**Background**

A toy brand wants a snap-together solar and hydraulic robot kit, made for it under contract. Children of eight and up build it by hand, run it in sunlight, then take it apart and reuse the pieces. The lead model is a walking scorpion with pincers, a raised tail and a sting worked by water. This brief covers that model. The other builds follow later from the same pieces.

**Goals**

- Walk on legs in full sun at 250 mm a minute or more on a smooth table, starting from any leg position.
- While it walks, swing each pincer by at least 12 degrees and move the sting by at least 12 mm.
- Let the child tilt the solar panel from level to at least 80 degrees. It must stay where it is put.
- Leave spare connection points on the pieces for other builds.

**Constraints**

- Volume: 200,000 kits a year.
- Power: only the brand's stock panel, 1.5 V and 75 mA (0.11 W) in full sun. It measures 49 x 41 x 2.4 mm and has two spring terminals on its rear edge, 20 mm apart. No battery.
- Size when built: at most 270 mm long with the panel level, 170 mm wide with the pincers open, and 175 mm high at any panel tilt.
- Mass: at most 160 g.
- Loads: a child's push of 10 N on the panel, or on the sting in line with its travel, and a hand pressing on the body with 30 N.
- Building: no tool but a small screwdriver, and no liquid glue. Pushing in one connector takes at most 30 N.
- The child fills the water system and can refill it.
- Toy safety to EN 71-1 for this age.

The designer's answer:

**A tenth of a watt**

The panel gives 1.5 V x 75 mA = 0.11 W, and everything that moves has to live on that. I estimate that legs, pump and pincers together ask up to 11 mN m at a slow output shaft. A second motor would halve the current for each, so one motor drives everything.

I take a bought coreless motor, 6 mm across and 12 mm long, 1.2 V and 10,000 rpm. At the panel's current I expect about 0.036 mN m from it. Three stages of 5:1 would give 125:1, and even without losses only 0.036 x 125 = 4.5 mN m. That can't walk. Four stages give 5 x 5 x 5 x 5 = 625:1. At 60% efficiency the output has 0.036 x 625 x 0.6 = 13 mN m at 10,000 / 625 = 16 rpm.

An 8-tooth pinion drives a 40-tooth crown gear, which turns the drive square to the sloping motor. Three pairs of 9 and 45 teeth follow, module 0.5. They sit on only two shafts 13.45 mm apart, with the faster gears idling on them, so the train stays inside a box 26 mm wide. The gears are moulded in nylon and acetal. Only one mesh is nylon on nylon.

The margin, 13 against 11, depends on oil. The two stepped gears get silicone oil on teeth and bores. Dry, I estimate that the drive stalls in mid-step. The motor pinion and the crown gear's bore stay dry, because oil drags at their speed.

The motor lies between two end stops, and the closing screws draw its saddles 0.08 mm tight.

**Eight feet from one shaft**

The output shaft carries a 28-tooth disc at each end. Two crank discs a side must turn with it, their centres 28 mm away. Meshing them directly would need discs of 14.7 mm tip radius. The post for the rear leg's pivot comes within 13.7 mm of the output shaft, so they would hit it. A 12-tooth idler between each pair keeps the discs to about 11 mm radius, and all six turn the same way at one speed.

Each crank, with 5.5 mm throw, carries a bent leg. The leg's short arm is pinned to the top of a rocking shin 19 mm above the shin's pivot. Bent legs and shins give eight feet. With left and right in step, the cranks would lift the whole robot at once: 0.14 kg x 9.81 x 5.5 mm = 7.6 mN m, more than half of what I have. I set them half a turn apart, so one side lifts at a time. The price is a body that rolls about 3 degrees each way.

The feet stand well outside the box, and this sets the pin size. A 30 N hand on four feet is 7.5 N each, acting 20 mm outside the crank disc's hub: 149 N mm. On a 3.95 mm peg that is 149 / 6.05 = 25 MPa. A 3 mm pin would see 56 MPa, close to the yield of acetal. So the kit's standard pin hole is 4 mm, and 7.5 mm is its basic pitch. Cranks and shins run in bearings 11 mm long, the bent legs in 12.5 mm, to limit how far the feet wobble.

**Water, pincers and panel**

A stud on each output disc, at 4 mm throw, works a short con rod that swings a rocker through about 33 degrees. The rockers' forks work the pump rod, whose distance from the barrel's trunnions runs from 46.3 to 61.7 mm: 15.4 mm of stroke. The sting's cylinder has the same 6.8 mm bore, so it moves as far. Water both pushes and draws, so there is no return spring to take torque. Each soft cap has a thin lip with 0.24 to 0.3 mm of squeeze, for about 0.15 N of drag. The pump barrel snaps down over two pins and lifts off for filling. With the pistons set as designed, about 2 mm of travel remains at each end.

Another lug on each rocker pushes a link to a post on the pincer arm. The arm swings about 20 degrees. Pin play may take 5 of those, as there are many joints in that chain.

The panel lies on two foam pads in a tray, under two snap-on rails. The tray hinges on split pegs that grip the tail plates. The module, about 18 g at 13.2 mm from the hinge, needs 2.3 mN m to hold. The pegs should give about 12 when new, and wear has that much to eat into. A 10 N push makes 132 mN m, so on a level panel the hinge slips a degree or two, until the tray rests on the sting's cylinder.

That push also bends the tail. It acts 27.7 mm behind the tail's pins, 277 N mm in all. The tail's prop stands on the left root only, so that root takes most of it, on a square face against the gearbox. Upright against its stop, the panel can also be pushed from the front, 80.2 mm above those pins: 802 N mm.

**Making and building it**

At 200,000 a year nearly every piece is injection moulded. Frames, links and discs are ABS. Most links are 5 mm thick and cored from the back to a 1.4 mm floor. The 50 pins are acetal, parted along their axis so that the mould halves also form any barbs and slits. The barrels are clear polycarbonate, with the bore on a slide and only 0.2 degrees of draft so that the lip's squeeze stays even. The caps are TPE. The output shaft is cold headed, the other shaft cut from wire. The pads are die cut. Bought in are motor, panel, spring and crimp terminals, tube and two 2.2 x 9.5 mm tapping screws.

Full press fits over several millimetres would be too hard for a child. A peg is therefore 3.95 mm, with a short 4.05 mm land and four crush ribs. I expect about 22 N.

The child loads the right gearbox half with shafts, gears and motor, closes it and drives the two screws. Side gears, rockers, pump, head, pincers and tail follow, and the legs come last. The cylinders and the 4 x 2.5 mm tube are filled as they are joined. Two 1 mm leads leave through the rear wall, which pinches them to 0.8 mm so that a tug doesn't reach the motor. They hook into the panel's springs. There is no switch: shade, or an unhooked lead, stops it.

**Check against the brief**

- Walking at 250 mm a minute: to be tested. I expect 21 mm a turn, so 16 x 21 = 336 mm.
- Starting from any position: to be tested. 13 mN m against 11 is the thinnest margin here, and it needs the oil.
- Pincers, 12 degrees: to be tested. 20 by geometry, about 15 after play.
- Sting, 12 mm: 15.4 mm by geometry. To be tested with water, since trapped air takes stroke.
- Panel tilt: met, level to 90 degrees where 80 is asked. Staying put is to be tested, worn as well as new.
- Spare connection points: met, on legs, arms, discs and tray. The other builds are still to be designed.
- Volume: not shown yet. Moulding suits it, but 200,000 kits need 10 million pins a year, so cavities and cycle times must be worked out.
- Power: met, one 1.5 V panel and no battery.
- Length: met, about 244 mm of 270, with the tube's loop.
- Width: met, about 149 mm of 170, with the pincers fully open.
- Height: met, about 156 mm of 175 with the panel upright and 131 mm with it level.
- Mass: about 140 g estimated, to be weighed.
- 10 N on the sting: 10 / 36.3 mm² = 0.28 MPa, which puts under 1 MPa in the barrel wall. The tube's hold on its barbs is to be tested. The water also passes the push on to the output shaft, as up to about 85 mN m, so the gears are to be tested with it. A sideways push is the weak spot: it bends the sting's 4 mm rod and could snap it. The rod must be thicker, or of a tougher plastic than ABS, before release.
- 10 N on the panel: to be worked out, then tested, at the left tail root and the upright stop.
- 30 N on the body: to be tested. 25 MPa with four feet sharing, but about 49 MPa if one foot takes half. That is near yield, so the feet's shares must be worked out.
- Tools and glue: met, a screwdriver and adhesive pads.
- 30 N a connector: 22 N estimated, to be tested. A piece that goes on two pins at once needs twice that, 44 N, and the pump rod about 50 N for its two forks. I have yet to ask the brand whether each pin counts alone; if not, these fits must be eased.
- Refilling: met, the pump lifts off.
- Taking apart and reuse: not shown. The ribs flatten at the first fit, so their grip after many builds is to be tested.
- EN 71-1: to be tested. The sting ends in a 4.6 mm ball.

design.py (build123d, millimetres) builds the pieces and their assembly, and ends with product, the parts list, where each made piece names the folder of its shop programs. Its other words: bodies: what moves as one, the first standing still; joins: how the copies of a body hold; joints: a tree, each at 0 in the pose drawn; stops: copies that meet at the end of a range; loops: pins that close a linkage; couples: gears, screws, belts and cables; cables: drawn only; order: each copy with the way it comes from, and how far; show: about six seconds of the product at work; bends: pressed aside as the other moves; yearly: how many are made in a year; spec: the ratings, loads, sizes and flows of such a product; drives: what moves each axis; tools: tool points with their payload; balances: it walks, flies, swims or balances. Part 1 of 3:

FILE: design.py
"""Solar and hydraulic robot kit, built as the scorpion. The head points to -x, the left flank to -y."""

import functools
import math

from build123d import *


# Outlines run anticlockwise through corners (x, y) and round circles (x, y, r); a negative r is hollow.
# Places on the flanks are (along, up) from the output shaft; IN and OUT sizes count from the middle plane.


def rect(x0, y0, x1, y1):
    return [(x0, y0), (x1, y0), (x1, y1), (x0, y1)]


# ---- the kit's system
LINK, LONG_LINK, LINK_R, END_R, PITCH = 5, 7.5, 3.5, 3.3, 7.5
HOLE, WIDE_HOLE = 4, 4.5
WALL, FLOOR, RING_R, WEB_R = 1.2, 1.4, 3.1, 2.3
DRAFT, CORE_DRAFT, PIN_DRAFT, BLEND, EDGE, LEAD_IN = 1, 0.6, 0.5, 0.6, 0.35, 0.3
PLAY, SLIP, COLLAR, COLLAR_D, BEAD = 0.2, 0.05, 0.4, 5.2, 0.25
# A peg is under its hole's size but for a short land, SNUG over it, and its ribs, CRUSH over it: some 22 N push it in.
SNUG, LAND, CRUSH, CRUSH_L, CRUSH_RAMP = 0.05, 0.5, 0.2, 2.2, 0.8
GAP, PEG, JOURNAL = COLLAR + PLAY, HOLE - SLIP, HOLE - PLAY
PIN_GRIP, SHORT_GRIP, PLAIN_GRIP = 4.5, 2.4, 4
LONG_BEARING, LEG_BEARING = 11, 12.5  # of cranks and shins, and of the bent legs, whose feet stand far out
BARB_D, BARB_H, BARB_LAND, HEAD_ROOM = 4.7, 1.1, 0.4, 5.1
SPLIT, SPLIT_L, HEAD_SLOT, HEAD_SLOT_WAY = 1.1, 4.4, 0.8, -40
# The studs of con rods and rockers are split and barbed, so that these stay on
STUD_SPLIT_L, STUD_BARB, STUD_BARB_W, STUD_WINDOW = 6, 0.3, 1.5, rect(1.65, -1, 2.8, 1)
SMALLEST_POCKET = 26  # mm3
BEYOND = 60  # past any piece, for cuts that go right through

# ---- gearbox
BOX_OUT, STEP_OUT, BOX_WALL, BOX_TOP, BOX_REAR, BOX_FRONT = 13, 8, 1.3, 13, 33, -29
NOSE_PIN, NOSE_TOP, NOSE_END, CHIN = -46, 7, -50, -42
BELLY = [(-18, -21.5), (-15, -18.5), (-5, -18.5), (11, -2, 22.3), (BOX_REAR, -14)]
NOSE = [(NOSE_END, NOSE_TOP), (NOSE_END, NOSE_TOP - LINK), (CHIN, NOSE_TOP - LINK), (CHIN, -8), (-37.5, -17.5), (-31, -21.5)]
BOX = [*NOSE, *BELLY, (BOX_REAR, BOX_TOP), (-19, BOX_TOP), (-26, NOSE_TOP)]
FRONT_NOTCH = [(-26.5, 1.5), (BOX_FRONT, -1)]
NOSE_STEP = [(-BEYOND, -26), (BOX_FRONT, -26), *FRONT_NOTCH[::-1], (-26.5, 4), (BOX_FRONT, 6), (BOX_FRONT, 20), (-BEYOND, 20)]
TAIL_STEP = rect(24, 3, 38, 24)
BOX_ROOM = [(BOX_FRONT, -21.5), *BELLY, (BOX_REAR, 3), TAIL_STEP[0], (24, BOX_TOP), (-19, BOX_TOP), (-26.5, 6.5), *FRONT_NOTCH]
NOSE_ROOM = [(-40.7, -7.7), (-36.5, -16.6), (-30.7, -20), (-24, -20), (-24, 5.5), (-40.7, 5.5)]
TAIL_ROOM = rect(21, 0, 31.5, 11.5)
TAIL_TIE = rect(28, 7, 32.2, 12.2)  # joins the boss of the tail's pin to the corner of the walls
BOX_LUG, LUG_IN = [(-28.6, 6), (-20, 7), (-20, 14.5), (-25.5, 11.4, 3.1)], 7
LUG_ROOT = [(-29.2, 5), (-25, 5), (-18, 11), (-19.6, 13.2), (-26.2, 7.5), (-29.2, 7.5)]
TRUNNION, TOWER_IN, TOWER_OUT = (27.7, 35), 9.5, 17
TOWER_RIDGE, TOWER_BEVELS = [(16, 32.7), (11.5, 20), (17, 10)], (25, 50)
TOWER = [(17.5, 0), (26, 0), (24.3, 3.5), (24.3, 24.5), (*TRUNNION, 3.2), TOWER_RIDGE[0], (3.5, 20), (2, 12), (12, 10)]
TOWER_ROOM = [(12.5, 14.8), (22.6, 14.8), (22.6, 25), (25, 31.5), (23.5, 34.8), (16.7, 31.4), (5.5, 20), (9, 19.5)]
TOWER_ROOT = rect(1.6, 11, 24.1, 13.5)
CRANKS = [(-25, -12.5), (25, -12.5)]
LEG_PIVOTS = [(-48, -17), (0, -17)]
ROCKER_PIVOT, TAIL_PIN = (-15.5, 11), (28.3, 9)
STUD_FOOT_R, STUD_CORE, STUD_CORE_DEPTH = 2.7, 1.5, 3
BRACKET_PINS = [(-33, -16), (-38, -4)]
SCREWS, SCREW_SEAT, SCREW_WELL, SCREW_BOSS_R, PILOT, SPIGOT = [(-25, -4.5), (17, 6)], 2.5, 5, 3.2, 1.8, 1
SCREW_D, SCREW_L, SCREW_HEAD_D, SCREW_HEAD_H = 2.2, 9.5, 4.2, 1.8  # pan-head tapping screw ST2.2

# ---- reduction: 40 : 8, then three times 45 : 9; the contact ratio is 1.4, and 1.1 with all the bearings' play taken up
FINE, MOTOR_TEETH, CROWN_TEETH, PINION_TEETH, WHEEL_TEETH = 0.5, 8, 40, 9, 45
PRESSURE_ANGLE, SHIFT, MOTOR_SHIFT, SIDE_SHIFT, BACKLASH = 20, 0.4, 0.15, 0.25, 0.16  # shifts and backlash in modules
PINION_ADDENDUM, PINION_BACKLASH, WHEEL_BACKLASH = 0.97, 0.04, 0.28  # modules
HEX, SHAFT_D, GEAR_BORE, SHAFT_L = 2, 2.3, 2.42, 22
SHAFT_COLLAR_D, SHAFT_COLLAR_L, DISC_SOCKET = 3.4, 0.8, 4.8  # the stops of output gear and discs
SHAFT_WAY, MOTOR_WAY, HEX_BEARING, BEARING_R = -51, 33, 3.3, 2.7
WHEEL_W, STEPPED_H, STEPPED_OUT = 1.5, 4.4, (0.3, 3)
CROWN_OUT, CROWN_WEB, CROWN_H, CROWN_RING = -3.9, 1.2, 6.7, (9.4, 10.6)
CROWN_TOOTH_H, CROWN_FOOT, CROWN_TIP = 1.05, (0.4, 0.5), 0.12  # half widths of a tooth
LAST_OUT, LAST_HUB_R, LAST_H, WHEEL_ROOM_R = 5.7, 2.4, 3.4, 11.9
MOTOR_D, MOTOR_L, MOTOR_SHAFT, MOTOR_AT, MOTOR_CAP, MOTOR_GRIP = 6, 12, 1, 13.7, 2, 0.04
MOTOR_PINION_AT, MOTOR_PINION_L, MOTOR_PINION_R, MOTOR_TEETH_L = 7.9, 4, 2.5, 3
RIB, CRADLE_W, SADDLES, STOP_HOLE, LEAD_GRIP = 1.35, 8.6, (2, 7.5), 2.8, (2.4, 0.8)
STOP_RELIEF = 0.45  # in the motor's front stop, for the gate mark on the pinion's face

# ---- side gears and pump drive
COARSE, DISC_TEETH, IDLER_TEETH, IDLER_R = 0.75, 28, 12, 6
DISC_IN, TEETH_IN, TEETH_W, DISC_OUT = BOX_OUT + GAP, 15, 3, 19.6
RIM_R, OUTPUT_RIM_R, RIM_STEP, FACE_R, SPARE_HOLES = 10.8, 11.1, 0.7, 9, 6.3
DISC_POCKET, DISC_GROOVE_R = [(-5.7, -1.8, 1.7), (-5.7, 1.8, 1.7)], 8
LEG_THROW, PUMP_THROW, PUMP_ANGLE, CRANK_ANGLES = 5.5, 4, -12, (53, 84)
FAR_PHASE = 180  # the right cranks lead the left ones by half a turn
CON_IN, CON_THIN, CON_OUT, CON_BELLY, CON_RAMP = 19.9, 22.3, 25.3, (7, 0, 5.2), (6, 4)
CON_POCKET, CON_BEARING = rect(3.7, -3.2, 9.5, 3.2), 4.7
ROCKER_IN, ROCKER_OUT, ROCKER_BEARING, FORK_IN, EYE_OUT = 13.3, 21, 6.4, 10.7, 29.2
ROCKER_LUG, ROCKER_FORK, ROCKER_EYE = (-14.8, 26), (-7.5, 29.3), (14.2, 3.8)
ROCKER = [(0, 0, 3.7), (4.5, 6), (3.8, 16), (0.5, 21.5), (-4, 26), (-9, 25.8), (-10.5, 24.3), (-7.8, 20)]
ROCKER_BEVEL = [(19, ROCKER_OUT), (28, 18), (28, 22), (19, 22)]
ROCKER_HEAD = [(-2.5, 21.5), (-3.6, 25.4), (*ROCKER_FORK, 3.2), (*ROCKER_LUG, LINK_R), (-7, 20.5)]
ROCKER_SPUR = [(-8.4, 12.6), (-5, 10.2), (-5, 12.6)]
ROCKER_ARM, ARM_ROOT, ARM_IN, ARM_OUT = [(2, 9.3), (16.2, 8.8), (15.4, 14.6), (2, 17.2)], 16, 20.4, 25
ROCKER_ARM_SIDE = [(1, ARM_ROOT), (4.5, ARM_ROOT), (10, ARM_IN), (18, ARM_IN), (18, ARM_OUT), (10.5, ARM_OUT), (3.5, 20.6), (1, 20.6)]
ROCKER_HANGER = [(10.7, 10.5), (*ROCKER_EYE, RING_R), (15.6, 10.5)]
ROCKER_POCKET = [(-2.2, 3.4), (2.9, 3.4), (3.1, 6.2), (2.5, 15.6), (0.2, 19.2), (-6.2, 19.2)]
ROCKER_HEAD_POCKET, ROCKER_HEAD_CORE = [(-7.2, 21.8), (-3.8, 22.5), (-4.6, 24.5), (-8.4, 24.3)], 7.2
ROCKER_ARM_POCKET = [(10.8, 10.3), (14.7, 10.2), (14.3, 13.5), (10.8, 14.2)]
FORK_JAW = [(5, 2.7), (2, 1.75), (0, 1.75)]  # half of the mouth that the pump rod snaps through
FORK_RELIEF, FORK_RELIEF_R = 2, 1.7  # the slot under the seat lets the rear jaw spring: 2% of strain, 25 N a fork

# ---- legs
SHIN_IN, KNEE_IN, LEG_IN, LEG_OUT = 28, 33, 31, 45
SHIN_TOP, SHIN_FOOT, KNEE_TOP, KNEE_TIP = 6.5, 14, 12.5, 12
SHIN = [(-SHIN_FOOT, 0, LINK_R), (8, -1.5, 2), (8, 1.5, 2)]
KNEE_SIDE, KNEE_EYE_R, KNEE_CHEEK = [(9.3, 2.8), (8.5, 3.6), (-4, 3.6)], 3.8, rect(-3.5, LINK_R, 3.5, 5)
LEG_CORNER, LEG_END, LEG_HOLES, LEG_BOSS_R = (0, 14), (-22, 14), [(0, -8.5), (0, -17)], 3.6
LEG_BACK = [(*LEG_HOLES[1], END_R), (END_R, -8), (8, -1.5), (8.2, 8), (*LEG_CORNER, 3.4)]
LEG_FRONT = [(-3.7, 10.6), (-3.7, -2)]
LEG, LEG_POCKET = [*LEG_BACK, (-9, 17.4), (-9, 10.6), *LEG_FRONT], [*LEG_BACK, (-5.5, 17.4), *LEG_FRONT]
LEG_ARM = [(*LEG_END, 3.8), (-3, 10.4), (-3, 17.6)]
JOG_IN, JOG_OUT = KNEE_IN + LINK + GAP - LEG_IN, LEG_OUT - LEG_IN
JOG_UNDER, JOG_OVER = [(-16.5, JOG_IN), (-11, 0)], [(-6, 4.5), (-12.5, JOG_OUT)]
JOG_POCKET, SHORT_JOG_POCKET, JOG_WALL = rect(-18.4, 11.8, -6.8, 16.2), rect(-12.4, 11.8, -6.8, 16.2), 1.7
JOG_RECESS = rect(-18.3, 11.7, -13.7, 16.3)
LEG_STUB, LEG_STUB_STEPS = (4.6, 3), [(4.2, 7.5), (3.2, 11.5)]
BRACKET_TOE, BRACKET_R, TOE_PEG_D, TOE_PEG_L = (-48.5, -25.5), 3.7, 3.4, 7.5

# ---- head and pincers; places are (along, across) on the left side
ARM_THICK, SHOULDER = LONG_LINK, (-62.6, -31.6)
POST_AT, ELBOW_AT, ARM_MID, ARM_SPARE = (10, 26), (-25.5, -31.2), (-9.7, -12.6), (0.8, 7.3)
ARM_CROOK, ARM_REAR = (-1.5, 14.3), [(-14.3, -24), (-3, -8.6), (3, -5), (7, -3.5), (6.6, 0), (4.4, 4.6), (4.4, 13.5)]
ARM_SLOT, ARM_TAB = [(-3.1, 8.3), (-23.4, -19), (-18.6, -18.2), (-4.5, 0.6)], rect(-15.5, -32.2, -12, -29.2)
ARM_POCKETS = [[(-16.8, -19.6), (-14, -21.4), (2.2, -0.5), (-1.6, 2.2)], [(-1.5, 7), (3, 7), (3.4, 18), (0.3, 18)]]
SQUARE_CORE_R, FUNNEL_ANGLE = 1.9, 14
FOREARM_WAY, FOREARM_HOLES = 168, (9.3, 22, 36.5, 45.6)
WRIST_WAY, WRIST_RISE, WRIST_HOLES, WRIST_END, WRIST_CORNER = -14, 9, (0, -10.4, -17.5), -21, 2.5
FINGER_BODY = [(0, -3.7), (6.4, -0.6), (5.4, 3.3), (-4.4, 3.2), (-10.3, 1.9), (-14.6, 4.6), (-17.6, 3.2)]
FINGER_HOOK = [(-26.9, 12.1, -1.4), (-28.3, 18.5), (-29.7, 18.5), (-27, 12.1, 2.7), (-12.2, -2.4)]
FINGER_WEB = [(-15.2, 4), (-26.6, 13), (-27.2, 17), (-29, 17), (-28.6, 11.4), (-17.4, 2.6)]
FINGER_POCKETS = [
    [(2.2, -1.5), (5.2, 0), (4.6, 2.3), (2.2, 2.3)],
    [(-4, -2.2), (-2.2, -2.4), (-2.2, 2.2), (-4, 2.2)],
    [(-11.2, -1.5), (-5, -2.1), (-5, 2.1), (-10, 1)],
    [(-12.3, -1.1), (-11.2, 1.3), (-14.7, 3.5), (-16.9, 2.4)],
]
FINGER_H, FINGER_TIP_H, FINGER_TAPER, FINGER_STUD = 6.4, 3.4, (-31, -8), 9.4
SIDE_PEG_AT, SIDE_PEG_WAY, SIDE_PEG_L, INNER_FINGER_WAY, INNER_FINGER_DROP = (2.6, -1.4), -62, 6.2, -30, 4.1
POST_HOLE, POST_PIN, POST_PIN_L, POST_SLOT = 6.2, 13.3, 20, rect(1, -2.4, 2.3, 2.4)
POST_BEARING, POST_SPLIT_L, POST_COLLAR, TONGUE, TONGUE_L, TONGUE_SLIT = 10, 7, 0.8, 1.1, 6, 0.7
PUSH_BOSS_IN, PUSH_BOSS_OUT, PUSH_BOSS_R, PUSH_HUB_R = 14.5, 25, 5.3, 4
PUSH_BEARING, PUSH_YAW, PUSH_GAP = 7, 5, 0.35  # the link yaws 4.5 degrees each way on the rocker's pin
STALK_X, STALK_AT, STALK_Z, STALK_HOLES, STALK_END = 6, 10.5, 5.3, (-12.9, -20), 3.2
STALK_POCKET, CLIP_PAD, CLIP_CORE_R = rect(-9.8, -2.3, 2, 0.4), 3, 1.6
EYE_AT, EYE_SIDE, EYE_TILT, LID_ROLL = (-81.8, 14.9), 11.6, 42, 14
EYE_R, EYE_H, EYE_BEVEL, EYE_RIM, PUPIL_R, PUPIL_EDGE, PUPIL_RISE = 10.1, 6, 0.7, 1, 6.7, 0.9, 2.1
PUPIL_SEAT, PUPIL_STEM, PUPIL_STEM_L, PUPIL_HOLLOW = 3.8, 3, 3.2, [(0, 1.5), (3, 1.2), (5.1, 0)]
LID_R, LID_H, LID_SKIRT, LID_EDGE = 11.4, 7.8, 1, 3
LID_PEG_AT, LID_PEG, LID_PEG_END = 8.3, 1.6, 3.6

# ---- hydraulics
BORE, BARREL_R, BARREL_END, NECK_R = 6.8, 4.8, 1.7, 2.4
BORE_DRAFT = 0.2  # off a polished core, as a syringe's, so that the lip's squeeze stays between 0.24 and 0.3
FLANGE_R, FLANGE_L, KEY_W = 5.4, 1.2, 1.4
NIPPLE_D, NIPPLE_L, NIPPLE_TIP, NIPPLE_BARB, NIPPLE_CONE, NIPPLE_BORE = 3.2, 7, 2.3, 3.6, 1.5, 1.05  # for 4 x 2.5 tube
TRUNNION_R, TRUNNION_L, SOCKET_FLOOR = 3.2, 2.4, 4.9
SOCKET_JAW = [(4, 2.5), (1.4, 1.8), (0, 1.8)]  # half of the mouth that a trunnion pin snaps through
BARREL_LUG, BARREL_LUG_H = rect(0.6, -1.4, 2, 1.4), 6.3
PUMP_MOUTH, PUMP_DEPTH, PUMP_END, PUMP_ROD_L = -37, 35, 3.8, 42
STING_AXIS, STING_MOUTH, STING_DEPTH, STING_END, STING_ROD_L, STING_HEAD = 75.3, 1, 36.8, 40.2, 45.5, -20.8
ROD, ROD_WEB, GUIDE_AT, GUIDE_L = 4, 1.6, 10.5, 1.2
CAP_R, CAP_L, CAP_CROWN_R = 2.9, 4, 2.1
# The lip is thin and soft (40 Shore A): it presses 0.3 N on the bore, and drags 0.15 N at a friction of 0.5.
CAP_LIP = [(CAP_R, 0.6), (3.7, 3.4), (3.7, 3.6), (3.5, 3.6), (2.8, 2.6), (2.5, 1.5), (CAP_CROWN_R, 1.5)]
ROD_TIP = [(1.2, 0), (1.2, 1.2), (1.6, 1.2), (1.6, 1.7), (1.1, 2.6), (0, 2.6)]  # the cap snaps over it
CLOSURE_R, CLOSURE_L, CLOSURE_EAR, CLOSURE_EAR_H = 6.6, 3.2, rect(-2.7, 4.8, 2.7, 8.5), 3.2
LATCH_W, LATCH_IN, LATCH_OUT, LATCH_BARB, LATCH_NOSE = 2.4, 6.2, 7.3, 0.35, 1.2
LATCH_ROOT, LATCH_ROOM = 2, 0.5  # it springs from up in its own ear (1.8% of strain), with room behind it
DOWEL, DOWEL_AT, DOWEL_L = 1.4, 4, 1.4
KNOB_R, KNOB_OUT, BAR_POCKET, BAR_PITCH = 2.8, 19.5, rect(-1.6, -2.6, 1.6, 2.6), 6.5
HEAD_H, HEAD_L, HEAD_NOSE, STING_RISE = 5.4, 5.6, -0.6, 3.6
HOSE_D, HOSE_BORE, HOSE_GRIP, HOSE_FLARE, HOSE_SWELL = 4, 2.5, 6, 1, 0.25
HOSE = [(58, 0.5, 33.5), (85, 3, 34.5), (102.5, 3, 48), (94.5, 3, 63), (68, 0.5, 68.6)]
YOKE_AT, YOKE_W, YOKE_R, YOKE_FOOT, YOKE_OUT, YOKE_BOSS_R, YOKE_SOCKET = 33, 6, 6.2, 6.8, 9.5, 2.9, 3
YOKE_JAW = [(4.3, 0), (4.3, 2.9), (5.5, 6.5)]  # half of the mouth that the barrel snaps through
SADDLE, SADDLE_FLOOR = [(-4.8, -1.2), (3, -11.3), (5, -11.3), (5, 3), (-4.8, 3)], 1.2
SADDLE_KEY, SADDLE_WALL, SADDLE_WINDOW = rect(-4.7, -1, -3.4, 2.8), rect(3, -11.3, 11, -9), rect(4.4, -1.6, 8, 1.5)
SADDLE_KEY_H, SADDLE_POST, SADDLE_POST_R, SADDLE_POST_H, SADDLE_FOOT_R = 2, (11, -11.4), 2, 8.2, 2.5
STING_R, STING_H, STING_REAR, STING_HOLES = 3.6, 6, 3.1, (0, -6.6, -13, -20)
STING_SLOPE = [(-12.8, 5.3), (-17.6, 0.6)]
STING_SIDE = [(-25, -5.4), (-9.6, -5.4), (-4.4, 0), (5, 0), (5, STING_H), (-11, STING_H), *STING_SLOPE, (-25, 0.6)]
STING_STUBS, STING_STUB_Z, STING_STUB_OUT, STING_COLLAR = (-1.2, -8.4), 3, 8.7, (5.6, 4.3)
BALL_X, BALL_Z, BALL_R, BALL_NECK_R = -27, -2.4, 2.3, 1.3

# ---- tail; the root's places count from its pin, the strut's from its axle, the plate's from its first hole
STRUT_OUT, STRUT_R, AXLE, AXLE_STEPS = 4.2, 2.9, (66.5, 49), [(5, 8.2), (3.3, 14.7), (1.9, 26)]
STRUT_PROP, STRUT_PLATE, STRUT_NOSE, PROP_WAY, SHORT_STUB = (-19.5, 4.3), (-39.9, 15), (-45.7, 17.6), 112, 3
STRUT_BACK = [(0, 0, 2.8), (-0.5, 6), (-5.5, 14.5), (-12, 15), (-20, 11.5), (-28, 16.5), (-29.7, 19.5), (-38, 19.5)]
STRUT_SIDE = [*STRUT_BACK, (*STRUT_NOSE, STRUT_R), (*STRUT_PLATE, STRUT_R), (-31.5, 8.8), (*STRUT_PROP, STRUT_R)]
STRUT_POCKETS = [  # plan and ceiling of each
    (rect(-1.6, -13.4, 1.6, -9), 1.6), (rect(-1.6, 9, 1.6, 13.4), 1.6), (rect(-3.2, -6.6, 3.2, 6.6), 2.4),
    (rect(-17, -2.8, -6.5, 2.8), 11), (rect(-28.5, -2.8, -22, 2.8), 11), (rect(-47, -2.8, -37.5, 2.8), 18),
]
ROOT_IN, ROOT_OUT, ROOT_LUG_IN, ROOT_LUG_OUT = STRUT_OUT + LINK, 20, 19, 24
ROOT_HOLES, ROOT_KNEE, ROOT_NECK_R, ROOT_SLOT = [(13.3, 13.7), (20.2, 19.3)], (37.7, 28.7), 3.4, (-1.5, 3)
ROOT_BACK, ROOT_FRONT = [(-4, -4), (9.7, -4.4), (13.3, 1.5, -3.4), (17.6, 0.6), (25, 14), (24.8, 16.8)], [(18.3, 22.5), (-4, 4.5)]
ROOT_BASE_STEP = [(-8, -8), (1.5, -8), (-5.5, 2, 10.2), (0, 14), (-8, 14)]
ROOT_NECK_STEP = [(26.5, 12), (50, 12), (50, 40), (12, 40), (12, 25), (*ROOT_HOLES[1], -LINK_R)]
ROOT_LUG_FOOT = rect(0.5, -3.45, 4.2, 3.45)
SLOT_WAIST, SLOT_MOUTH = 3, 1.5  # inside its mouth the slot narrows to a round seat for the strut's axle
ROOT_POCKET = [(6.2, -2.8), (8.4, -2.8), (8.8, 3.5), (13, 6.6), (18, 4), (23.4, 14), (21.5, 19), (18.5, 20.8), (4.6, 9.3), (6.4, 2.2)]
PLATE_HOLES = [(0, 0), (9, -3.3), (6.4, 2.9), (2.9, -6), (21, 2.1), (36.5, 9.2), (42.6, 12)]
PLATE = [(0, 0, END_R), (*PLATE_HOLES[3], 3.6), (9.4, -9.7), (30.4, 0.3), (*PLATE_HOLES[6], 3.2), (33.4, 11.5), (15, 3.2), (*PLATE_HOLES[2], 3.4)]

# ---- solar module, from its pivot
TRAY_FRONT, TRAY_REAR, TRAY_OUT, TRAY_TOP, TRAY_FLOOR, TRAY_SKIRT, TRAY_BOTTOM = -39.5, 17.8, 23, 11.5, 8, 5.4, -2
TRAY_KEEL = [(-33, TRAY_SKIRT), (-28, -0.3), (-19, -1), (-10, 0.3), (-2, 3), (3, TRAY_SKIRT)]
TRAY_TAB, TRAY_CORNER = [(-39, 10, 4.6), (-42.5, 7, 2.8)], (4.5, 3, 2.4)  # place, width and height of the tab's root and tip
TRAY_STUBS, TRAY_STUB_OUT, TRAY_STUB_FOOT = (-4.2, 2.8), 29.5, rect(-2.6, TRAY_OUT - 1.2, 2.6, 25.8)
TRAY_HOLES = [(-33, -14), (-33, -PITCH / 2), (-33, PITCH / 2), (-33, 14), (7, -14), (7, 14), (-14, 0)]
TRAY_LUG, TRAY_LUG_CORE = [(0, 0, STRUT_R), (3.6, 10), (-3.6, 10)], rect(-1.9, -2.7, 1.9, 2.7)
TRAY_WINDOWS = [rect(-3.9, -10, 3.9, -4), rect(-3.9, 4, 3.9, 10)]
FIN, FIN_IN = [(4.2, 7), (4.2, -0.6), (5.7, -2.9), (7, -2.9), (16.8, TRAY_SKIRT), (16.8, 7)], 4.5  # meets a tail plate
HINGE_SPLIT, HINGE_PAD_R, HINGE_PAD_OUT = 1.5, 0.7, 8.2
RAIL_OUT, RAIL_IN, RAIL_END, RAIL_CHEEK, RAIL_SPLIT, RAIL_BOTTOM = 24.4, 20, 1.5, 23.1, 11.8, 6.6
RAIL_SIDE = [(-39.6, 8.5), (-37, RAIL_BOTTOM), (-21, RAIL_BOTTOM), (-15, 10.2), (19, 10.2), (19, 13.1), (-14, 16.7), (-27, 17.3), (-34, 16), (-39.6, 11.9)]
RAIL_GROOVE, RAIL_BEVEL, RAIL_BEVEL_END = 12.8, 1, 3
RAIL_PEGS, RAIL_PEG, RAIL_PEG_L, RAIL_BOSS_R = [(14.3, -19.3), (14.3, -3.8)], 2.2, 2.8, 2.4
RAIL_TIE = rect(12.2, -22.4, 17.2, -18)  # joins the outer boss to the corner of the tray's rim
CATCH, CATCH_DEPTH, CATCH_WINDOW, CATCH_NOTCH = (-33, -29), 0.55, 1.65, 0.6
PANEL, PANEL_AT, PANEL_SEAM = (49, 41, 2.4), -13.2, (1.2, 39, 0.3)
PAD, PAD_CORNER, PAD_AT = (27, 10, 1), 1, (-13, 15)
SPRING_D, SPRING_L, SPRING_WIRE, SPRING_AT, SPRING_NOTCH = 3, 7, 0.4, 10, (3.5, 4)
TERMINAL_L, TERMINAL_T, TERMINAL_GRIP, TERMINAL_EYE_R, TERMINAL_BARREL_R = 8.5, 0.3, 0.02, 1.3, 0.9
PANEL_RANGE = (-2, 90)
LEAD_D, LEAD_RUN = 1, 8
LEADS = {  # (along, up), across and heading of the black and the red lead
    -1: [((98, 74), -10, -95), ((88, 52), -10, -130), ((62, 17), -5, -140)],
    1: [((94, 76), 10, -100), ((95, 52), 10, -85), ((94, 29), 8, -125), ((60, 14), 3, -160)],
}


# ---- plane geometry
def plus(a, b):
    return a[0] + b[0], a[1] + b[1]


def minus(a, b):
    return a[0] - b[0], a[1] - b[1]


def polar(a, r, angle):
    return a[0] + r * math.cos(math.radians(angle)), a[1] + r * math.sin(math.radians(angle))


def way(angle):
    """A direction in the product's middle plane."""
    return math.cos(math.radians(angle)), 0, math.sin(math.radians(angle))


def heading(a, b):
    return math.degrees(math.atan2(b[1] - a[1], b[0] - a[0]))


def laid(corners, at, angle=0):
    """Corners turned about their origin and moved to a spot."""
    return [polar(at, math.hypot(*corner), heading((0, 0), corner) + angle) for corner in corners]


def flipped(corners):
    """The mirror image across the x axis, still anticlockwise."""
    return [(x, -y, *r) for x, y, *r in reversed(corners)]


def meet(a, ra, b, rb, hand):
    """The point ra from a and rb from b, left (1) or right (-1) of the way from a to b."""
    d = math.dist(a, b)
    return polar(a, ra, heading(a, b) + hand * math.degrees(math.acos((ra**2 + d**2 - rb**2) / (2 * ra * d))))


def meshed(a, angle, teeth, b, mate):
    """The angle at which a wheel of mate teeth at b meshes with the one at a."""
    line = heading(a, b)
    return line + 180 + 180 / mate - (angle - line) * teeth / mate


def lean(height, draft=DRAFT):
    return abs(height) * math.tan(math.radians(draft))


# ---- places that follow from the sizes; side is -1 on the left and 1 on the right
ORIGIN, SIDES = (0, 0), (-1, 1)
SIDE_MESH = COARSE * (DISC_TEETH + IDLER_TEETH) / 2
IDLERS = [meet(ORIGIN, SIDE_MESH, crank, SIDE_MESH, -1) for crank in CRANKS]
IDLER_ANGLES = [meshed(ORIGIN, PUMP_ANGLE, DISC_TEETH, idler, IDLER_TEETH) for idler in IDLERS]
NEAR_ANGLES = [
    wish + math.remainder(meshed(idler, angle, IDLER_TEETH, crank, DISC_TEETH) - wish, 360 / DISC_TEETH)
    for idler, angle, crank, wish in zip(IDLERS, IDLER_ANGLES, CRANKS, CRANK_ANGLES)
]
# Each leg goes by its side and by 0 for the front or 1 for the rear.
DISC_ANGLES = {(side, k): angle + FAR_PHASE * (side > 0) for side in SIDES for k, angle in enumerate(NEAR_ANGLES)}
CRANK_PINS = {leg: polar(CRANKS[leg[1]], LEG_THROW, angle) for leg, angle in DISC_ANGLES.items()}
KNEES = {leg: meet(LEG_PIVOTS[leg[1]], SHIN_TOP + KNEE_TOP, pin, math.hypot(*LEG_END), 1) for leg, pin in CRANK_PINS.items()}
SHIN_ANGLES = {leg: heading(LEG_PIVOTS[leg[1]], knee) for leg, knee in KNEES.items()}
SHIN_PINS = {leg: polar(LEG_PIVOTS[leg[1]], SHIN_TOP, angle) for leg, angle in SHIN_ANGLES.items()}
LEG_ANGLES = {leg: heading(CRANK_PINS[leg], knee) - heading(ORIGIN, LEG_END) for leg, knee in KNEES.items()}
LEG_RINGS = [LEG_CORNER, ORIGIN, *LEG_HOLES]
# The body is drawn level over its lowest foot; on a floor it rolls 3 degrees each way as the two sides step in turn
HEIGHT = END_R - min(laid(LEG_HOLES, CRANK_PINS[leg], angle)[1][1] for leg, angle in LEG_ANGLES.items())

ROUND_SHAFT = polar(ORIGIN, FINE * (WHEEL_TEETH + PINION_TEETH) / 2 - SLIP, SHAFT_WAY)  # the bearings' play opens the mesh
THIRD_ANGLE = meshed(ORIGIN, PUMP_ANGLE, WHEEL_TEETH, ROUND_SHAFT, PINION_TEETH)
SECOND_ANGLE = meshed(ROUND_SHAFT, THIRD_ANGLE, WHEEL_TEETH, ORIGIN, PINION_TEETH)
CROWN_ANGLE = meshed(ORIGIN, SECOND_ANGLE, WHEEL_TEETH, ROUND_SHAFT, PINION_TEETH)
MOTOR_ANGLE = 180 / MOTOR_TEETH + (CROWN_ANGLE - MOTOR_WAY) * CROWN_TEETH / MOTOR_TEETH
MOTOR_END = MOTOR_AT + MOTOR_L
DISC_RIM, DISC_FACE = TEETH_IN + TEETH_W - DISC_IN, DISC_OUT - DISC_IN
HEX_END, HEX_START, LEG_PIVOT_OUT = DISC_IN + DISC_SOCKET, DISC_IN - LEAD_IN, STEP_OUT + LONG_BEARING

PUMP_PIN = polar(ORIGIN, PUMP_THROW, PUMP_ANGLE)
CON_EYE, FORK, LUG = laid([ROCKER_EYE, ROCKER_FORK, ROCKER_LUG], ROCKER_PIVOT)
CON_L, PUMP_WAY, FORK_WAY = math.dist(PUMP_PIN, CON_EYE), heading(FORK, TRUNNION), heading(ROCKER_PIVOT, FORK)

BEAM_TOP = NOSE_TOP + LINK
ARM_Z = BEAM_TOP + GAP
ARM_TOP = ARM_Z + ARM_THICK
SQUARE = rect(0, 0, -PITCH, -PITCH)
SQUARE_MIDDLE = (PITCH / 2, PITCH / 2)
PLATE_PINS = laid(SQUARE[1:], POST_AT)
ELBOW_HOLES = laid(SQUARE, ELBOW_AT, 180)
POST, ELBOW, HEEL, WRIST = laid([POST_AT, ELBOW_AT, ARM_MID, ELBOW_HOLES[3]], SHOULDER)
FINGER_AT = [polar(ELBOW, FOREARM_HOLES[1], FOREARM_WAY), *laid([(WRIST_HOLES[1], WRIST_RISE)], WRIST, WRIST_WAY)]
POST_FOOT = (POST[0], ARM_TOP + LINK + PLAY)
PUSH_EYE = polar(POST_FOOT, POST_PIN, 90)
PUSH_L, PUSH_IN = math.dist(LUG, PUSH_EYE), FORK_IN + LINK + PUSH_GAP
STALK = (SHOULDER[0] + STALK_X, STALK_Z)
CLIP_PIN = plus(STALK, (STALK_HOLES[1], 0))
EYE_SOCKET = EYE_SIDE - (STALK_AT - LINK)

PUMP_BARREL = (PUMP_MOUTH, PUMP_DEPTH, PUMP_END)
STING_BARREL = (STING_MOUTH - YOKE_AT, STING_DEPTH, STING_END - YOKE_AT)
HOSE_ENDS = polar(TRUNNION, PUMP_END + NIPPLE_L, PUMP_WAY), (STING_END + NIPPLE_L, STING_AXIS)
PISTONS = polar(FORK, PUMP_ROD_L, PUMP_WAY), (STING_HEAD + STING_ROD_L, STING_AXIS)
STING_Z = HEAD_H / 2 + STING_RISE

PROP_TOP, PLATE_AT = plus(AXLE, STRUT_PROP), plus(AXLE, STRUT_PLATE)
PROP_FOOT = polar(PROP_TOP, -KNEE_TOP - KNEE_TIP, PROP_WAY)
ROOT_NECK, ROOT_AXLE = minus(PROP_FOOT, TAIL_PIN), minus(AXLE, TAIL_PIN)
ROOT_LUG_WAY = heading(ROOT_KNEE, ROOT_AXLE)
STRUT_STUBS = [STRUT_NOSE, STRUT_PLATE, plus(STRUT_PLATE, PLATE_HOLES[1]), STRUT_PROP]
PANEL_PIVOT = plus(PLATE_AT, PLATE_HOLES[-1])
PANEL_Z, PANEL_REAR = TRAY_FLOOR + PAD[2], PANEL_AT + PANEL[0] / 2
SPRING_X, SPRING_Z = PANEL_REAR + SPRING_D / 2, TRAY_TOP - PLAY - SPRING_D / 2


# ---- sketches
def outline(corners, z=0, inset=0):
    """The face inside an outline; plain corners are blended."""
    spots = [(Vector(c[0], c[1], z), c[2] if len(c) > 2 else 0) for c in corners]
    normals, arcs, edges = [], [], []
    for (a, ra), (b, rb) in zip(spots, spots[1:] + spots[:1]):
        along, sine = (b - a).normalized(), (ra - rb) / (b - a).length
        normals.append(along * sine + Vector(along.Y, -along.X) * math.sqrt(1 - sine**2))
    for (centre, r), before, after in zip(spots, normals[-1:] + normals, normals):
        turn = math.degrees(math.atan2(before.cross(after).Z, before.dot(after)))
        hand, r = math.copysign(1, r or turn), r - inset
        turn = hand * (hand * turn % 360)
        if r * hand < BLEND:
            centre, r = centre + (before + after) * ((r - hand * BLEND) / (1 + before.dot(after))), hand * BLEND
        arcs.append([centre + normal * r for normal in (before, before.rotate(Axis.Z, turn / 2), after)])
    for arc, following in zip(arcs, arcs[1:] + arcs[:1]):
        edges += [Edge.make_three_point_arc(*arc), Edge.make_line(arc[2], following[0])]
    return Face(Wire(edges))


def polygon(corners, z=0):
    return Face(Wire.make_polygon([(x, y, z) for x, y in corners]))


def hexagon(flats, z):
    return polygon([polar(ORIGIN, flats / math.sqrt(3), 60 * k) for k in range(6)], z)


def teeth(module, count, shift, z, addendum=1, backlash=BACKLASH):
    """An involute wheel with a tooth on +x."""
    pitch, angle = module * count / 2, math.radians(PRESSURE_ANGLE)
    base, root, tip = pitch * math.cos(angle), pitch - module * (1.25 - shift), pitch + module * (addendum + shift)
    width = (math.pi / 2 + 2 * shift * math.tan(angle) - backlash) / count + math.tan(angle) - angle
    start, edges = max(root, base), []

    def flank(tooth, hand, r):
        roll = math.acos(min(base / r, 1))
        return *polar(ORIGIN, r, 360 * tooth / count + hand * math.degrees(width - math.tan(roll) + roll)), z

    for k in range(count):
        edges += [Edge.make_three_point_arc(*(flank(k, hand, r) for r in (start, (start + tip) / 2, tip))) for hand in SIDES]
        edges += [Edge.make_line(flank(k, -1, tip), flank(k, 1, tip)), Edge.make_line(flank(k, 1, root), flank(k + 1, -1, root))]
        edges += [Edge.make_line(flank(k, hand, root), flank(k, hand, start)) for hand in SIDES if root < start]
    face = Face(Wire.combine(edges)[0])
    return face if face.normal_at().Z > 0 else -face


# ---- features
def slab(corners, z0, z1, inset=0, mode=Mode.ADD, draft=DRAFT, blended=False):
    """An outline extruded from z0 to z1, drafted so that it narrows toward z1."""
    solid = extrude(outline(corners, z0, inset), abs(z1 - z0), taper=draft, mode=Mode.PRIVATE).solid()
    if blended:
        solid = solid.fillet(EDGE, solid.faces().sort_by(Axis.Z)[-1].edges())
    if z1 < z0:
        solid = solid.mirror(Plane.XY.offset(z0))
    return solid if mode == Mode.PRIVATE else add(solid, mode=mode)


def waisted(corners, thick, z=0):
    """A slab drafted both ways from its parting at z."""
    slab(corners, z, z + thick / 2)
    slab(corners, z, z - thick / 2)


def trim(side_view, mode=Mode.INTERSECT):
    """Trims the piece to a face that is drawn in (x, z)."""
    extrude(Plane.XZ * side_view, BEYOND, both=True, mode=mode)


def spun(profile, at=ORIGIN):
    """A half section (r, z) revolved about an upright axis at a spot, or about a plane's normal."""
    plane = at if isinstance(at, Plane) else Plane((at[0], at[1], 0))
    return plane * Solid.revolve(Plane.XZ * polygon(profile), 360, Axis.Z)


def cone(r, z0, z1, draft=DRAFT):
    return [(0, z0), (r, z0), (r - lean(z1 - z0, draft), z1), (0, z1)]


def bosses(spots, r, z0, z1, mode=Mode.ADD, draft=DRAFT):
    add([spun(cone(r, z0, z1, draft), at) for at in spots], mode=mode)


def pegs(spots, d, z0, z1, draft=0):
    """Pegs with a lead-in at z1, which is smaller on thin ones."""
    r, back = d / 2 - lean(z1 - z0, draft), math.copysign(LEAD_IN, z1 - z0)
    add([spun([(0, z0), (d / 2, z0), (r, z1 - back), (r - min(LEAD_IN, r / 5), z1), (0, z1)], at) for at in spots])


def ribs(tip, foot, z0, z1, at=ORIGIN, count=4, turn=0):
    """Crush ribs with a square edge at radius tip, which sinks to radius foot at z1, where the mate comes on."""
    plane = at if isinstance(at, Plane) else Plane((at[0], at[1], 0))
    edge = [(foot, z0), (tip, z0), (tip, z1 - math.copysign(CRUSH_RAMP, z1 - z0)), (foot, z1)]
    flanks = [(foot, side * (tip - foot), z) for side in SIDES for _, z in edge[1:3]]
    rib = ConvexPolyhedron([*((r, 0, z) for r, z in edge[1:]), *flanks], mode=Mode.PRIVATE).solid()
    add([plane * rib.rotate(Axis.Z, turn + 360 * k / count) for k in range(count)])


def push_pegs(spots, z0, z1):
    """Pegs that centre in their hole on a short land behind the tip, and hold in it by four crush ribs."""
    land = z1 - math.copysign(LEAD_IN + LAND, z1 - z0)
    bosses(spots, PEG / 2, z0, land, draft=0)
    pegs(spots, HOLE + SNUG, land, z1)
    for at in spots:
        ribs((HOLE + CRUSH) / 2, HOLE / 2 - SLIP, land - math.copysign(min(CRUSH_L, abs(land - z0)), z1 - z0), land, at)


def push_studs(spots, z0, mouth, z1, hole=HOLE):
    """Such pegs that stand along the mould's pull: land and ribs run from the root, to just inside the hole's mouth."""
    land, end = (mouth + math.copysign(min(LEAD_IN + length, abs(z1 - mouth) - LEAD_IN), z1 - z0) for length in (LAND, CRUSH_L))
    bosses(spots, (hole + SNUG) / 2, z0, land, draft=0)
    pegs(spots, hole - SLIP, land, z1, CORE_DRAFT)
    for at in spots:
        ribs((hole + CRUSH) / 2, hole / 2 - 2 * SLIP, z0, end, at)


def pin_holes(spots, z0, z1, d=HOLE, blind=False, draft=0):
    """Holes from z0 to z1, with a lead-in at each open end."""
    r, far, step = d / 2, d / 2 - lean(z1 - z0, draft), math.copysign(LEAD_IN, z1 - z0)
    end = [(far, z1), (0, z1)] if blind else [(far, z1 - step), (far + LEAD_IN, z1), (0, z1)]
    add([spun([(0, z0), (r + LEAD_IN, z0), (r, z0 + step), *end], at) for at in spots], mode=Mode.SUBTRACT)


def long_bearings(spots, z0, z1):
    """Bores that their core pins taper down to a pin hole's size at z1, where they end in a square edge."""
    pin_holes(spots, z0, z1, HOLE + 2 * lean(z1 - z0, PIN_DRAFT), blind=True, draft=PIN_DRAFT)


def pocket(corners, z0, z1, rings=(), inset=0, ring=RING_R):
    """Cores a piece out from its face z0 to z1, leaving a ring round each hole and a web between rings that nearly touch."""
    over = math.copysign(PLAY, z1 - z0)
    close = [(a, b) for k, a in enumerate(rings) for b in rings[:k] if math.dist(a, b) < 2 * ring + WALL]
    with BuildPart() as room:
        slab(corners, z0 - over, z1, inset)
        for at in rings:
            bosses([at], ring + lean(z1 - z0), z1 + over, z0 - 2 * over, Mode.SUBTRACT)
        for a, b in close:
            slab([(*a, WEB_R), (*b, WEB_R)], z1 + over, z0 - 2 * over, mode=Mode.SUBTRACT)
    rooms = [solid for solid in room.solids() if solid.volume > SMALLEST_POCKET or not rings]
    if rooms:
        add(rooms, mode=Mode.SUBTRACT)


def dimples(corners, web, thick):
    """Cores a waisted piece out from both faces, down to a web."""
    for side in SIDES:
        slab(corners, side * (thick / 2 + PLAY), side * web / 2, mode=Mode.SUBTRACT)


def flat_link(corners, holes):
    """The kit's usual link: cored from its back, with pin holes right through."""
    slab(corners, 0, LINK, blended=True)
    pocket(corners, 0, LINK - FLOOR, holes, WALL)
    pin_holes(holes, 0, LINK)


def along_x(z=0):
    return Plane((0, 0, z), x_dir=(0, 1, 0), z_dir=(1, 0, 0))


def along_y(x, z, side):
    return Plane((x, 0, z), x_dir=(1, 0, 0), z_dir=(0, side, 0))


def lying(at, angle, z=0):
    return Plane((*at, z), x_dir=(0, 0, 1), z_dir=(*polar(ORIGIN, 1, angle), 0))


def mirrored(part):
    with BuildPart() as other:
        mirror(part, about=Plane.XZ)
    return other.part


# ---- pins
def crescent(z, side, reach=BARB_D / 2):
    """A prong's barb, with its catch at z: half of the journal, set off its axis, so that it passes the hole when bent."""
    r = JOURNAL / 2
    barb = spun([(0, z), (r, z), (r, z + BARB_LAND), (HOLE - reach - PLAY, z + BARB_H), (0, z + BARB_H)])
    return Pos(side * (reach - r), 0) * barb.split(Plane.YZ, Keep.TOP if side > 0 else Keep.BOTTOM)


def slit(at, z, width=SPLIT, draft=0):
    """Splits a pin from z to its end."""
    blade = extrude(polygon(rect(-width / 2, -RING_R, width / 2, RING_R), z), 2 * LINK, taper=-draft, mode=Mode.PRIVATE)
    add(at * blade, mode=Mode.SUBTRACT)


def split_end(z, length, d=JOURNAL, at=Plane.XY, prong=SPLIT_L, taper=0):
    """A split journal that starts at z, for a link of that thickness; for a long bearing it has that one's taper."""
    neck = z + length + 2 * PLAY
    bosses([at], d / 2, neck, z - SLIP, draft=-taper)
    add([at * crescent(neck, side) for side in SIDES])
    slit(at, neck - prong)


def stud_windows(at, floor, catch):
    """The two openings at a stud's foot, through which the mould forms its barbs."""
    window = extrude(polygon(STUD_WINDOW, floor), catch - floor, taper=PIN_DRAFT, mode=Mode.PRIVATE).solid()
    return [at * window.rotate(Axis.Z, turn) for turn in (0, 180)]


def snap_stud(at, floor, catch):
    """A split stud on the face at, whose barbs keep a link on; its windows go down to floor."""
    pegs([at], JOURNAL + SLIP, -SLIP, catch + BARB_H, CORE_DRAFT)
    strip = extrude(polygon(rect(-HOLE, -STUD_BARB_W / 2, HOLE, STUD_BARB_W / 2)), BEYOND, mode=Mode.PRIVATE)
    add([at * (crescent(catch, side, HOLE / 2 + STUD_BARB) & strip) for side in SIDES])
    add(stud_windows(at, floor, catch), mode=Mode.SUBTRACT)
    slit(at, max(0, catch - STUD_SPLIT_L), draft=CORE_DRAFT)


def split_pin(grip=PIN_GRIP, length=LINK, taper=0):
    with BuildPart() as pin:
        push_pegs([ORIGIN], 0, -grip)
        bosses([ORIGIN], COLLAR_D / 2, 0, COLLAR, draft=0)
        split_end(COLLAR, length, taper=taper)
    return pin.part


def make_pivot_pin():
    return split_pin()


def make_short_pivot_pin():
    return split_pin(grip=SHORT_GRIP)


def make_long_pivot_pin():
    return split_pin(length=LONG_BEARING, taper=PIN_DRAFT)


def make_shoulder_pin():
    return split_pin(length=ARM_THICK)


def make_leg_pin():
    """Its long waist holds a shin out from the gearbox."""
    span, r, waist = SHIN_IN - LEG_PIVOT_OUT - PLAY, COLLAR_D / 2, HOLE / 2
    with BuildPart() as pin:
        push_pegs([ORIGIN], 0, -PIN_GRIP)
        add(spun([(0, 0), (r, 0), (r, WALL), (waist, WALL + GAP), (waist, span - WALL - GAP), (r, span - WALL), (r, span), (0, span)]))
        split_end(span, LONG_BEARING, taper=PIN_DRAFT)
    return pin.part


def bead():
    """The ridge round a pin that lies in the lead-ins of two links."""
    add(spun([(0, -BEAD), (PEG / 2 - SLIP, -BEAD), (HOLE / 2 + BEAD, 0), (PEG / 2 - SLIP, BEAD), (0, BEAD)]))


def tight_split_pin(length, mouth=LEAD_IN):
    with BuildPart() as pin:
        push_pegs([ORIGIN], 0, -PIN_GRIP)
        split_end(0, length - PLAY, PEG)
        bosses([ORIGIN], (HOLE + SNUG) / 2, 0, mouth + LAND, draft=0)
        ribs((HOLE + CRUSH) / 2, PEG / 2 - SLIP, 0, length - LEAD_IN, count=2)
        bead()
    return pin.part


def make_lock_pin():
    return tight_split_pin(LINK)


def make_long_lock_pin():
    return tight_split_pin(ARM_THICK, WALL)


def make_plain_pin():
    with BuildPart() as pin:
        push_pegs([ORIGIN], 0, PLAIN_GRIP)
        mirror(about=Plane.XY)
        bead()
    return pin.part


def make_spacer_pin():
    with BuildPart() as pin:
        bosses([ORIGIN], COLLAR_D / 2 - PLAY, 0, STING_RISE, draft=0)
        push_pegs([ORIGIN], 0, PLAY - HEAD_H / 2)
        push_pegs([ORIGIN], STING_RISE, STING_RISE + STING_H)
    return pin.part


def make_headed_pin():
    neck = LINK + GAP
    with BuildPart() as pin:
        push_pegs([ORIGIN], 0, -PIN_GRIP)
        bosses([ORIGIN], (WIDE_HOLE - HOLE + JOURNAL) / 2, 0, neck, draft=0)
        pegs([ORIGIN], COLLAR_D + 2 * PLAY, neck, neck + BARB_H)
        with Locations((0, 0, neck + BARB_H)):
            Box(SPLIT, PITCH, 2 * HEAD_SLOT, mode=Mode.SUBTRACT)
    return pin.part


def make_crank_pin():
    with BuildPart() as pin:
        push_pegs([ORIGIN], 0, -PIN_GRIP)
        bosses([ORIGIN], COLLAR_D / 2, 0, COLLAR, draft=0)
        pegs([ORIGIN], JOURNAL + 2 * lean(LEG_BEARING, PIN_DRAFT), COLLAR, COLLAR + LEG_BEARING + GAP, PIN_DRAFT)
    return pin.part


def make_trunnion_pin():
    with BuildPart() as pin:
        push_pegs([ORIGIN], 0, PLAIN_GRIP)
        bosses([ORIGIN], COLLAR_D / 2, 0, -COLLAR, draft=0)
        pegs([ORIGIN], JOURNAL, -COLLAR, -COLLAR - TRUNNION_L)
    return pin.part


# ---- gearbox; z counts from the middle plane
def nose_hole():
    return Plane((NOSE_PIN, NOSE_TOP, PITCH / 2), x_dir=(1, 0, 0), z_dir=(0, -1, 0))


def rocker_stud():
    """Its face, and how far its windows go down and its catch stands up."""
    return Plane((*ROCKER_PIVOT, BOX_OUT)), -BOX_OUT, ROCKER_IN + ROCKER_BEARING + PLAY - BOX_OUT

def tower(corners, wall=0):
    """The post for the pump's trunnion with its two bevels, or the room inside it."""
    with BuildPart() as post:
        slab(corners, TOWER_IN - wall, TOWER_OUT - wall)
        for a, b, angle in zip(TOWER_RIDGE, TOWER_RIDGE[1:], TOWER_BEVELS):
            facing = polar(ORIGIN, lean(1, angle), heading(a, b) - 90)
            split(bisect_by=Plane((*TOWER_RIDGE[1], TOWER_OUT), z_dir=(*facing, 1)).offset(-wall), keep=Keep.BOTTOM)
    return post.part


@functools.cache
def gearbox_skin():
    with BuildPart() as skin:
        slab(BOX, 0, BOX_OUT)
        bosses([ROCKER_PIVOT], STUD_FOOT_R, 0, BOX_OUT)
        slab(TOWER_ROOT, TOWER_IN + 1, 0)
        slab(LUG_ROOT, STEP_OUT - PLAY, 0)
        slab(TOWER, TOWER_IN, BOX_OUT)
        add(tower(TOWER))
        slab(NOSE_STEP, BOX_OUT + 1, STEP_OUT, mode=Mode.SUBTRACT)
        slab(BOX_LUG, LUG_IN, BOX_OUT)
        slab(TAIL_STEP, TOWER_OUT + 1, STEP_OUT, mode=Mode.SUBTRACT)
    return skin.part


def gearbox_half(hex_boss, shaft_boss):
    """What both halves share; the two shaft bosses reach in to the gears."""
    inside, motor, (*lug, lug_r) = BOX_OUT - BOX_WALL, [lying(ROUND_SHAFT, MOTOR_WAY)], BOX_LUG[-1]
    front, rear, (wide, thick) = MOTOR_AT - PLAY / 2, MOTOR_END + PLAY / 2, LEAD_GRIP
    bore, bearing, seat = GEAR_BORE / 2, BOX_OUT - HEX_BEARING, SHAFT_L / 2 + PLAY
    with BuildPart() as cradle:  # two saddles between two end stops
        for start in (front - RIB, *(MOTOR_AT + saddle for saddle in SADDLES), rear):
            slab(laid(rect(start, -CRADLE_W / 2, start + RIB, CRADLE_W / 2), ROUND_SHAFT, MOTOR_WAY), inside + PLAY, 0, draft=CORE_DRAFT)
        add(gearbox_skin(), mode=Mode.INTERSECT)
    with BuildPart() as half:
        add(gearbox_skin())
        pocket(BOX_ROOM, 0, inside, inset=BOX_WALL)
        for room in (NOSE_ROOM, TAIL_ROOM):
            pocket(room, 0, STEP_OUT - BOX_WALL)
        bosses([ORIGIN], WHEEL_ROOM_R, 0, LAST_OUT + LAST_H, Mode.SUBTRACT)
        add(cradle.part)
        add(tower(TOWER_ROOM, FLOOR), mode=Mode.SUBTRACT)
        bosses([lug], lug_r - BOX_WALL, LUG_IN, inside, Mode.SUBTRACT)
        # studs for idlers and rocker, seat for the tail
        pegs(IDLERS, JOURNAL, BOX_OUT, TEETH_IN + TEETH_W, CORE_DRAFT)
        pin_holes(IDLERS, TEETH_IN + TEETH_W, TEETH_IN + TEETH_W - STUD_CORE_DEPTH, STUD_CORE, blind=True)
        snap_stud(*rocker_stud())
        bosses([TAIL_PIN], END_R, STEP_OUT, ROOT_IN)
        # pin holes, each in a boss
        slab(TAIL_TIE, STEP_OUT - PLAY, ROOT_IN - LINK)
        for spots, face in ((BRACKET_PINS, STEP_OUT), ([TAIL_PIN], ROOT_IN)):
            bosses(spots, RING_R, face - BOX_WALL + SLIP, face - LINK)
            pin_holes(spots, face - LINK, face)
        bosses(LEG_PIVOTS[1:], END_R, BOX_OUT, LEG_PIVOT_OUT)
        for spots, face in ((CRANKS, BOX_OUT), (LEG_PIVOTS[1:], LEG_PIVOT_OUT)):
            bosses(spots, RING_R, inside + SLIP, face - LONG_BEARING, draft=CORE_DRAFT)
            long_bearings(spots, face, face - LONG_BEARING)
        bosses([TRUNNION], HOLE / 2 + PLAY, TOWER_OUT, TOWER_IN + LINK, Mode.SUBTRACT)
        pin_holes([TRUNNION], TOWER_IN, TOWER_IN + LINK, blind=True)
        pin_holes([nose_hole()], 0, LINK, HOLE + SLIP, blind=True, draft=PIN_DRAFT)
        # the output shaft's bearing, and a seat that tapers down to the round shaft's size, so that it has no play
        bosses([ORIGIN], BEARING_R, inside + PLAY, hex_boss)
        pin_holes([ORIGIN], BOX_OUT, bearing, GEAR_BORE, blind=True)
        funnel = [(bore + LEAD_IN, hex_boss), (bore + PLAY / 2, bearing - LEAD_IN), (bore, bearing)]
        add(spun([(0, hex_boss), *funnel, (0, bearing)]), mode=Mode.SUBTRACT)
        bosses([ROUND_SHAFT], BEARING_R, inside + PLAY, shaft_boss)
        pin_holes([ROUND_SHAFT], shaft_boss, seat, SHAFT_D + 2 * lean(seat - shaft_boss, CORE_DRAFT), blind=True, draft=CORE_DRAFT)
        # the screws draw the saddles tight on the motor, and the rear wall on its leads, which relieves their joints of any pull
        bosses(motor, MOTOR_D / 2 - MOTOR_GRIP, front, rear, Mode.SUBTRACT, 0)
        bosses(motor, STOP_HOLE / 2, front - RIB - GAP, rear + 1, Mode.SUBTRACT, 0)
        bosses(motor, MOTOR_PINION_R + PLAY, front - RIB - GAP, front - RIB + STOP_RELIEF, Mode.SUBTRACT, 0)
        slab(laid(rect(MOTOR_END, -wide / 2, BEYOND, wide / 2), ROUND_SHAFT, MOTOR_WAY), -1, thick / 2, mode=Mode.SUBTRACT)
    return half.part


def make_gearbox_left():
    with BuildPart() as half:
        add(gearbox_half(LAST_OUT + LAST_H + PLAY, STEPPED_OUT[1] + STEPPED_H + PLAY))
        bosses(SCREWS, SCREW_BOSS_R, BOX_OUT - 1, 0)
        pegs(SCREWS, HOLE - PLAY, 0, -SPIGOT)
        pin_holes(SCREWS, -SPIGOT, SCREW_L, PILOT, blind=True, draft=CORE_DRAFT)
    return half.part


def make_gearbox_right():
    with BuildPart() as half:
        add(gearbox_half(PLAY - STEPPED_OUT[0], PLAY / 2 - CROWN_OUT))
        bosses(SCREWS, SCREW_WELL / 2 + WALL, BOX_OUT - 1, 0)
        bosses(SCREWS, SCREW_WELL / 2, TOWER_OUT + 1, SCREW_SEAT, Mode.SUBTRACT)
        pin_holes(SCREWS, 0, SPIGOT + PLAY / 2, HOLE, blind=True)
        bosses(SCREWS, (SCREW_D + PLAY) / 2, 0, SCREW_SEAT + 1, Mode.SUBTRACT, 0)
    return mirrored(half.part)


def make_screw():
    r, head = SCREW_D / 2, SCREW_HEAD_D / 2
    with BuildPart() as screw:
        shank = [(0, -SCREW_L), (PLAY, -SCREW_L), (r, 0.8 * SCREW_D - SCREW_L), (r, 0)]
        add(spun([*shank, (head, 0), (head, 0.6 * SCREW_HEAD_H), (0.7 * head, SCREW_HEAD_H), (0, SCREW_HEAD_H)]))
        with Locations((0, 0, SCREW_HEAD_H)), PolarLocations(0, 2, angular_range=180):
            Box(SCREW_D, SCREW_D / 4, SCREW_HEAD_H, mode=Mode.SUBTRACT)
    return screw.part


def make_motor_can():
    with BuildPart() as can:
        pegs([ORIGIN], MOTOR_D, MOTOR_L, 0)
        bosses([ORIGIN], (MOTOR_SHAFT + SLIP) / 2, 0, MOTOR_L - MOTOR_CAP, Mode.SUBTRACT, 0)
    return can.part


def make_motor_rotor():
    with BuildPart() as rotor:
        pegs([ORIGIN], MOTOR_SHAFT, MOTOR_L - MOTOR_CAP - PLAY, MOTOR_PINION_AT - MOTOR_AT)
    return rotor.part


def make_motor_pinion():
    with BuildPart() as gear:
        extrude(teeth(FINE, MOTOR_TEETH, MOTOR_SHIFT, 0, 1 - MOTOR_SHIFT), MOTOR_TEETH_L)
        bosses([ORIGIN], MOTOR_PINION_R, MOTOR_TEETH_L, MOTOR_PINION_L, draft=0)
        pin_holes([ORIGIN], 0, MOTOR_PINION_L, MOTOR_SHAFT + 2 * SLIP)
        ribs((MOTOR_SHAFT - CRUSH) / 2, MOTOR_SHAFT / 2 + 2 * SLIP, LEAD_IN, MOTOR_PINION_L - LEAD_IN)
    return gear.part


def pinion(z0, z1):
    extrude(teeth(FINE, PINION_TEETH, SHIFT, z0, PINION_ADDENDUM, PINION_BACKLASH), z1 - z0)


def wheel():
    extrude(teeth(FINE, WHEEL_TEETH, -SHIFT, 0, backlash=WHEEL_BACKLASH), WHEEL_W)


def make_crown_gear():
    (inner, outer), (narrow, wide) = CROWN_RING, CROWN_FOOT
    foot = polygon([(inner, -narrow), (outer, -wide), (outer, wide), (inner, narrow)], CROWN_WEB)
    tip = polygon(rect(inner + CROWN_TIP, -CROWN_TIP, outer - CROWN_TIP, CROWN_TIP), CROWN_WEB + CROWN_TOOTH_H)
    with BuildPart() as gear:
        bosses([ORIGIN], outer + PLAY / 2, 0, CROWN_WEB, draft=0)
        pinion(CROWN_WEB, CROWN_H)
        tooth = loft([foot, tip], ruled=True, mode=Mode.PRIVATE)
        with PolarLocations(0, CROWN_TEETH):
            add(tooth)
        pin_holes([ORIGIN], 0, CROWN_H, GEAR_BORE)
    return gear.part


def make_stepped_gear():
    with BuildPart() as gear:
        wheel()
        pinion(WHEEL_W, STEPPED_H)
        pin_holes([ORIGIN], 0, STEPPED_H, GEAR_BORE)
    return gear.part


def hex_socket(length):
    """Takes the torque on its flats, and holds on the shaft by a crush rib on each."""
    flats = HEX + SLIP
    extrude(hexagon(flats, 0), length, mode=Mode.SUBTRACT)
    loft([hexagon(flats + 2 * LEAD_IN, 0), hexagon(flats, LEAD_IN)], ruled=True, mode=Mode.SUBTRACT)
    ribs((HEX - CRUSH) / 2, flats / 2 + SLIP, length, LEAD_IN, count=6, turn=30)


def make_output_gear():
    with BuildPart() as gear:
        wheel()
        bosses([ORIGIN], LAST_HUB_R, 0, LAST_H, draft=0)
        hex_socket(LAST_H)
    return gear.part
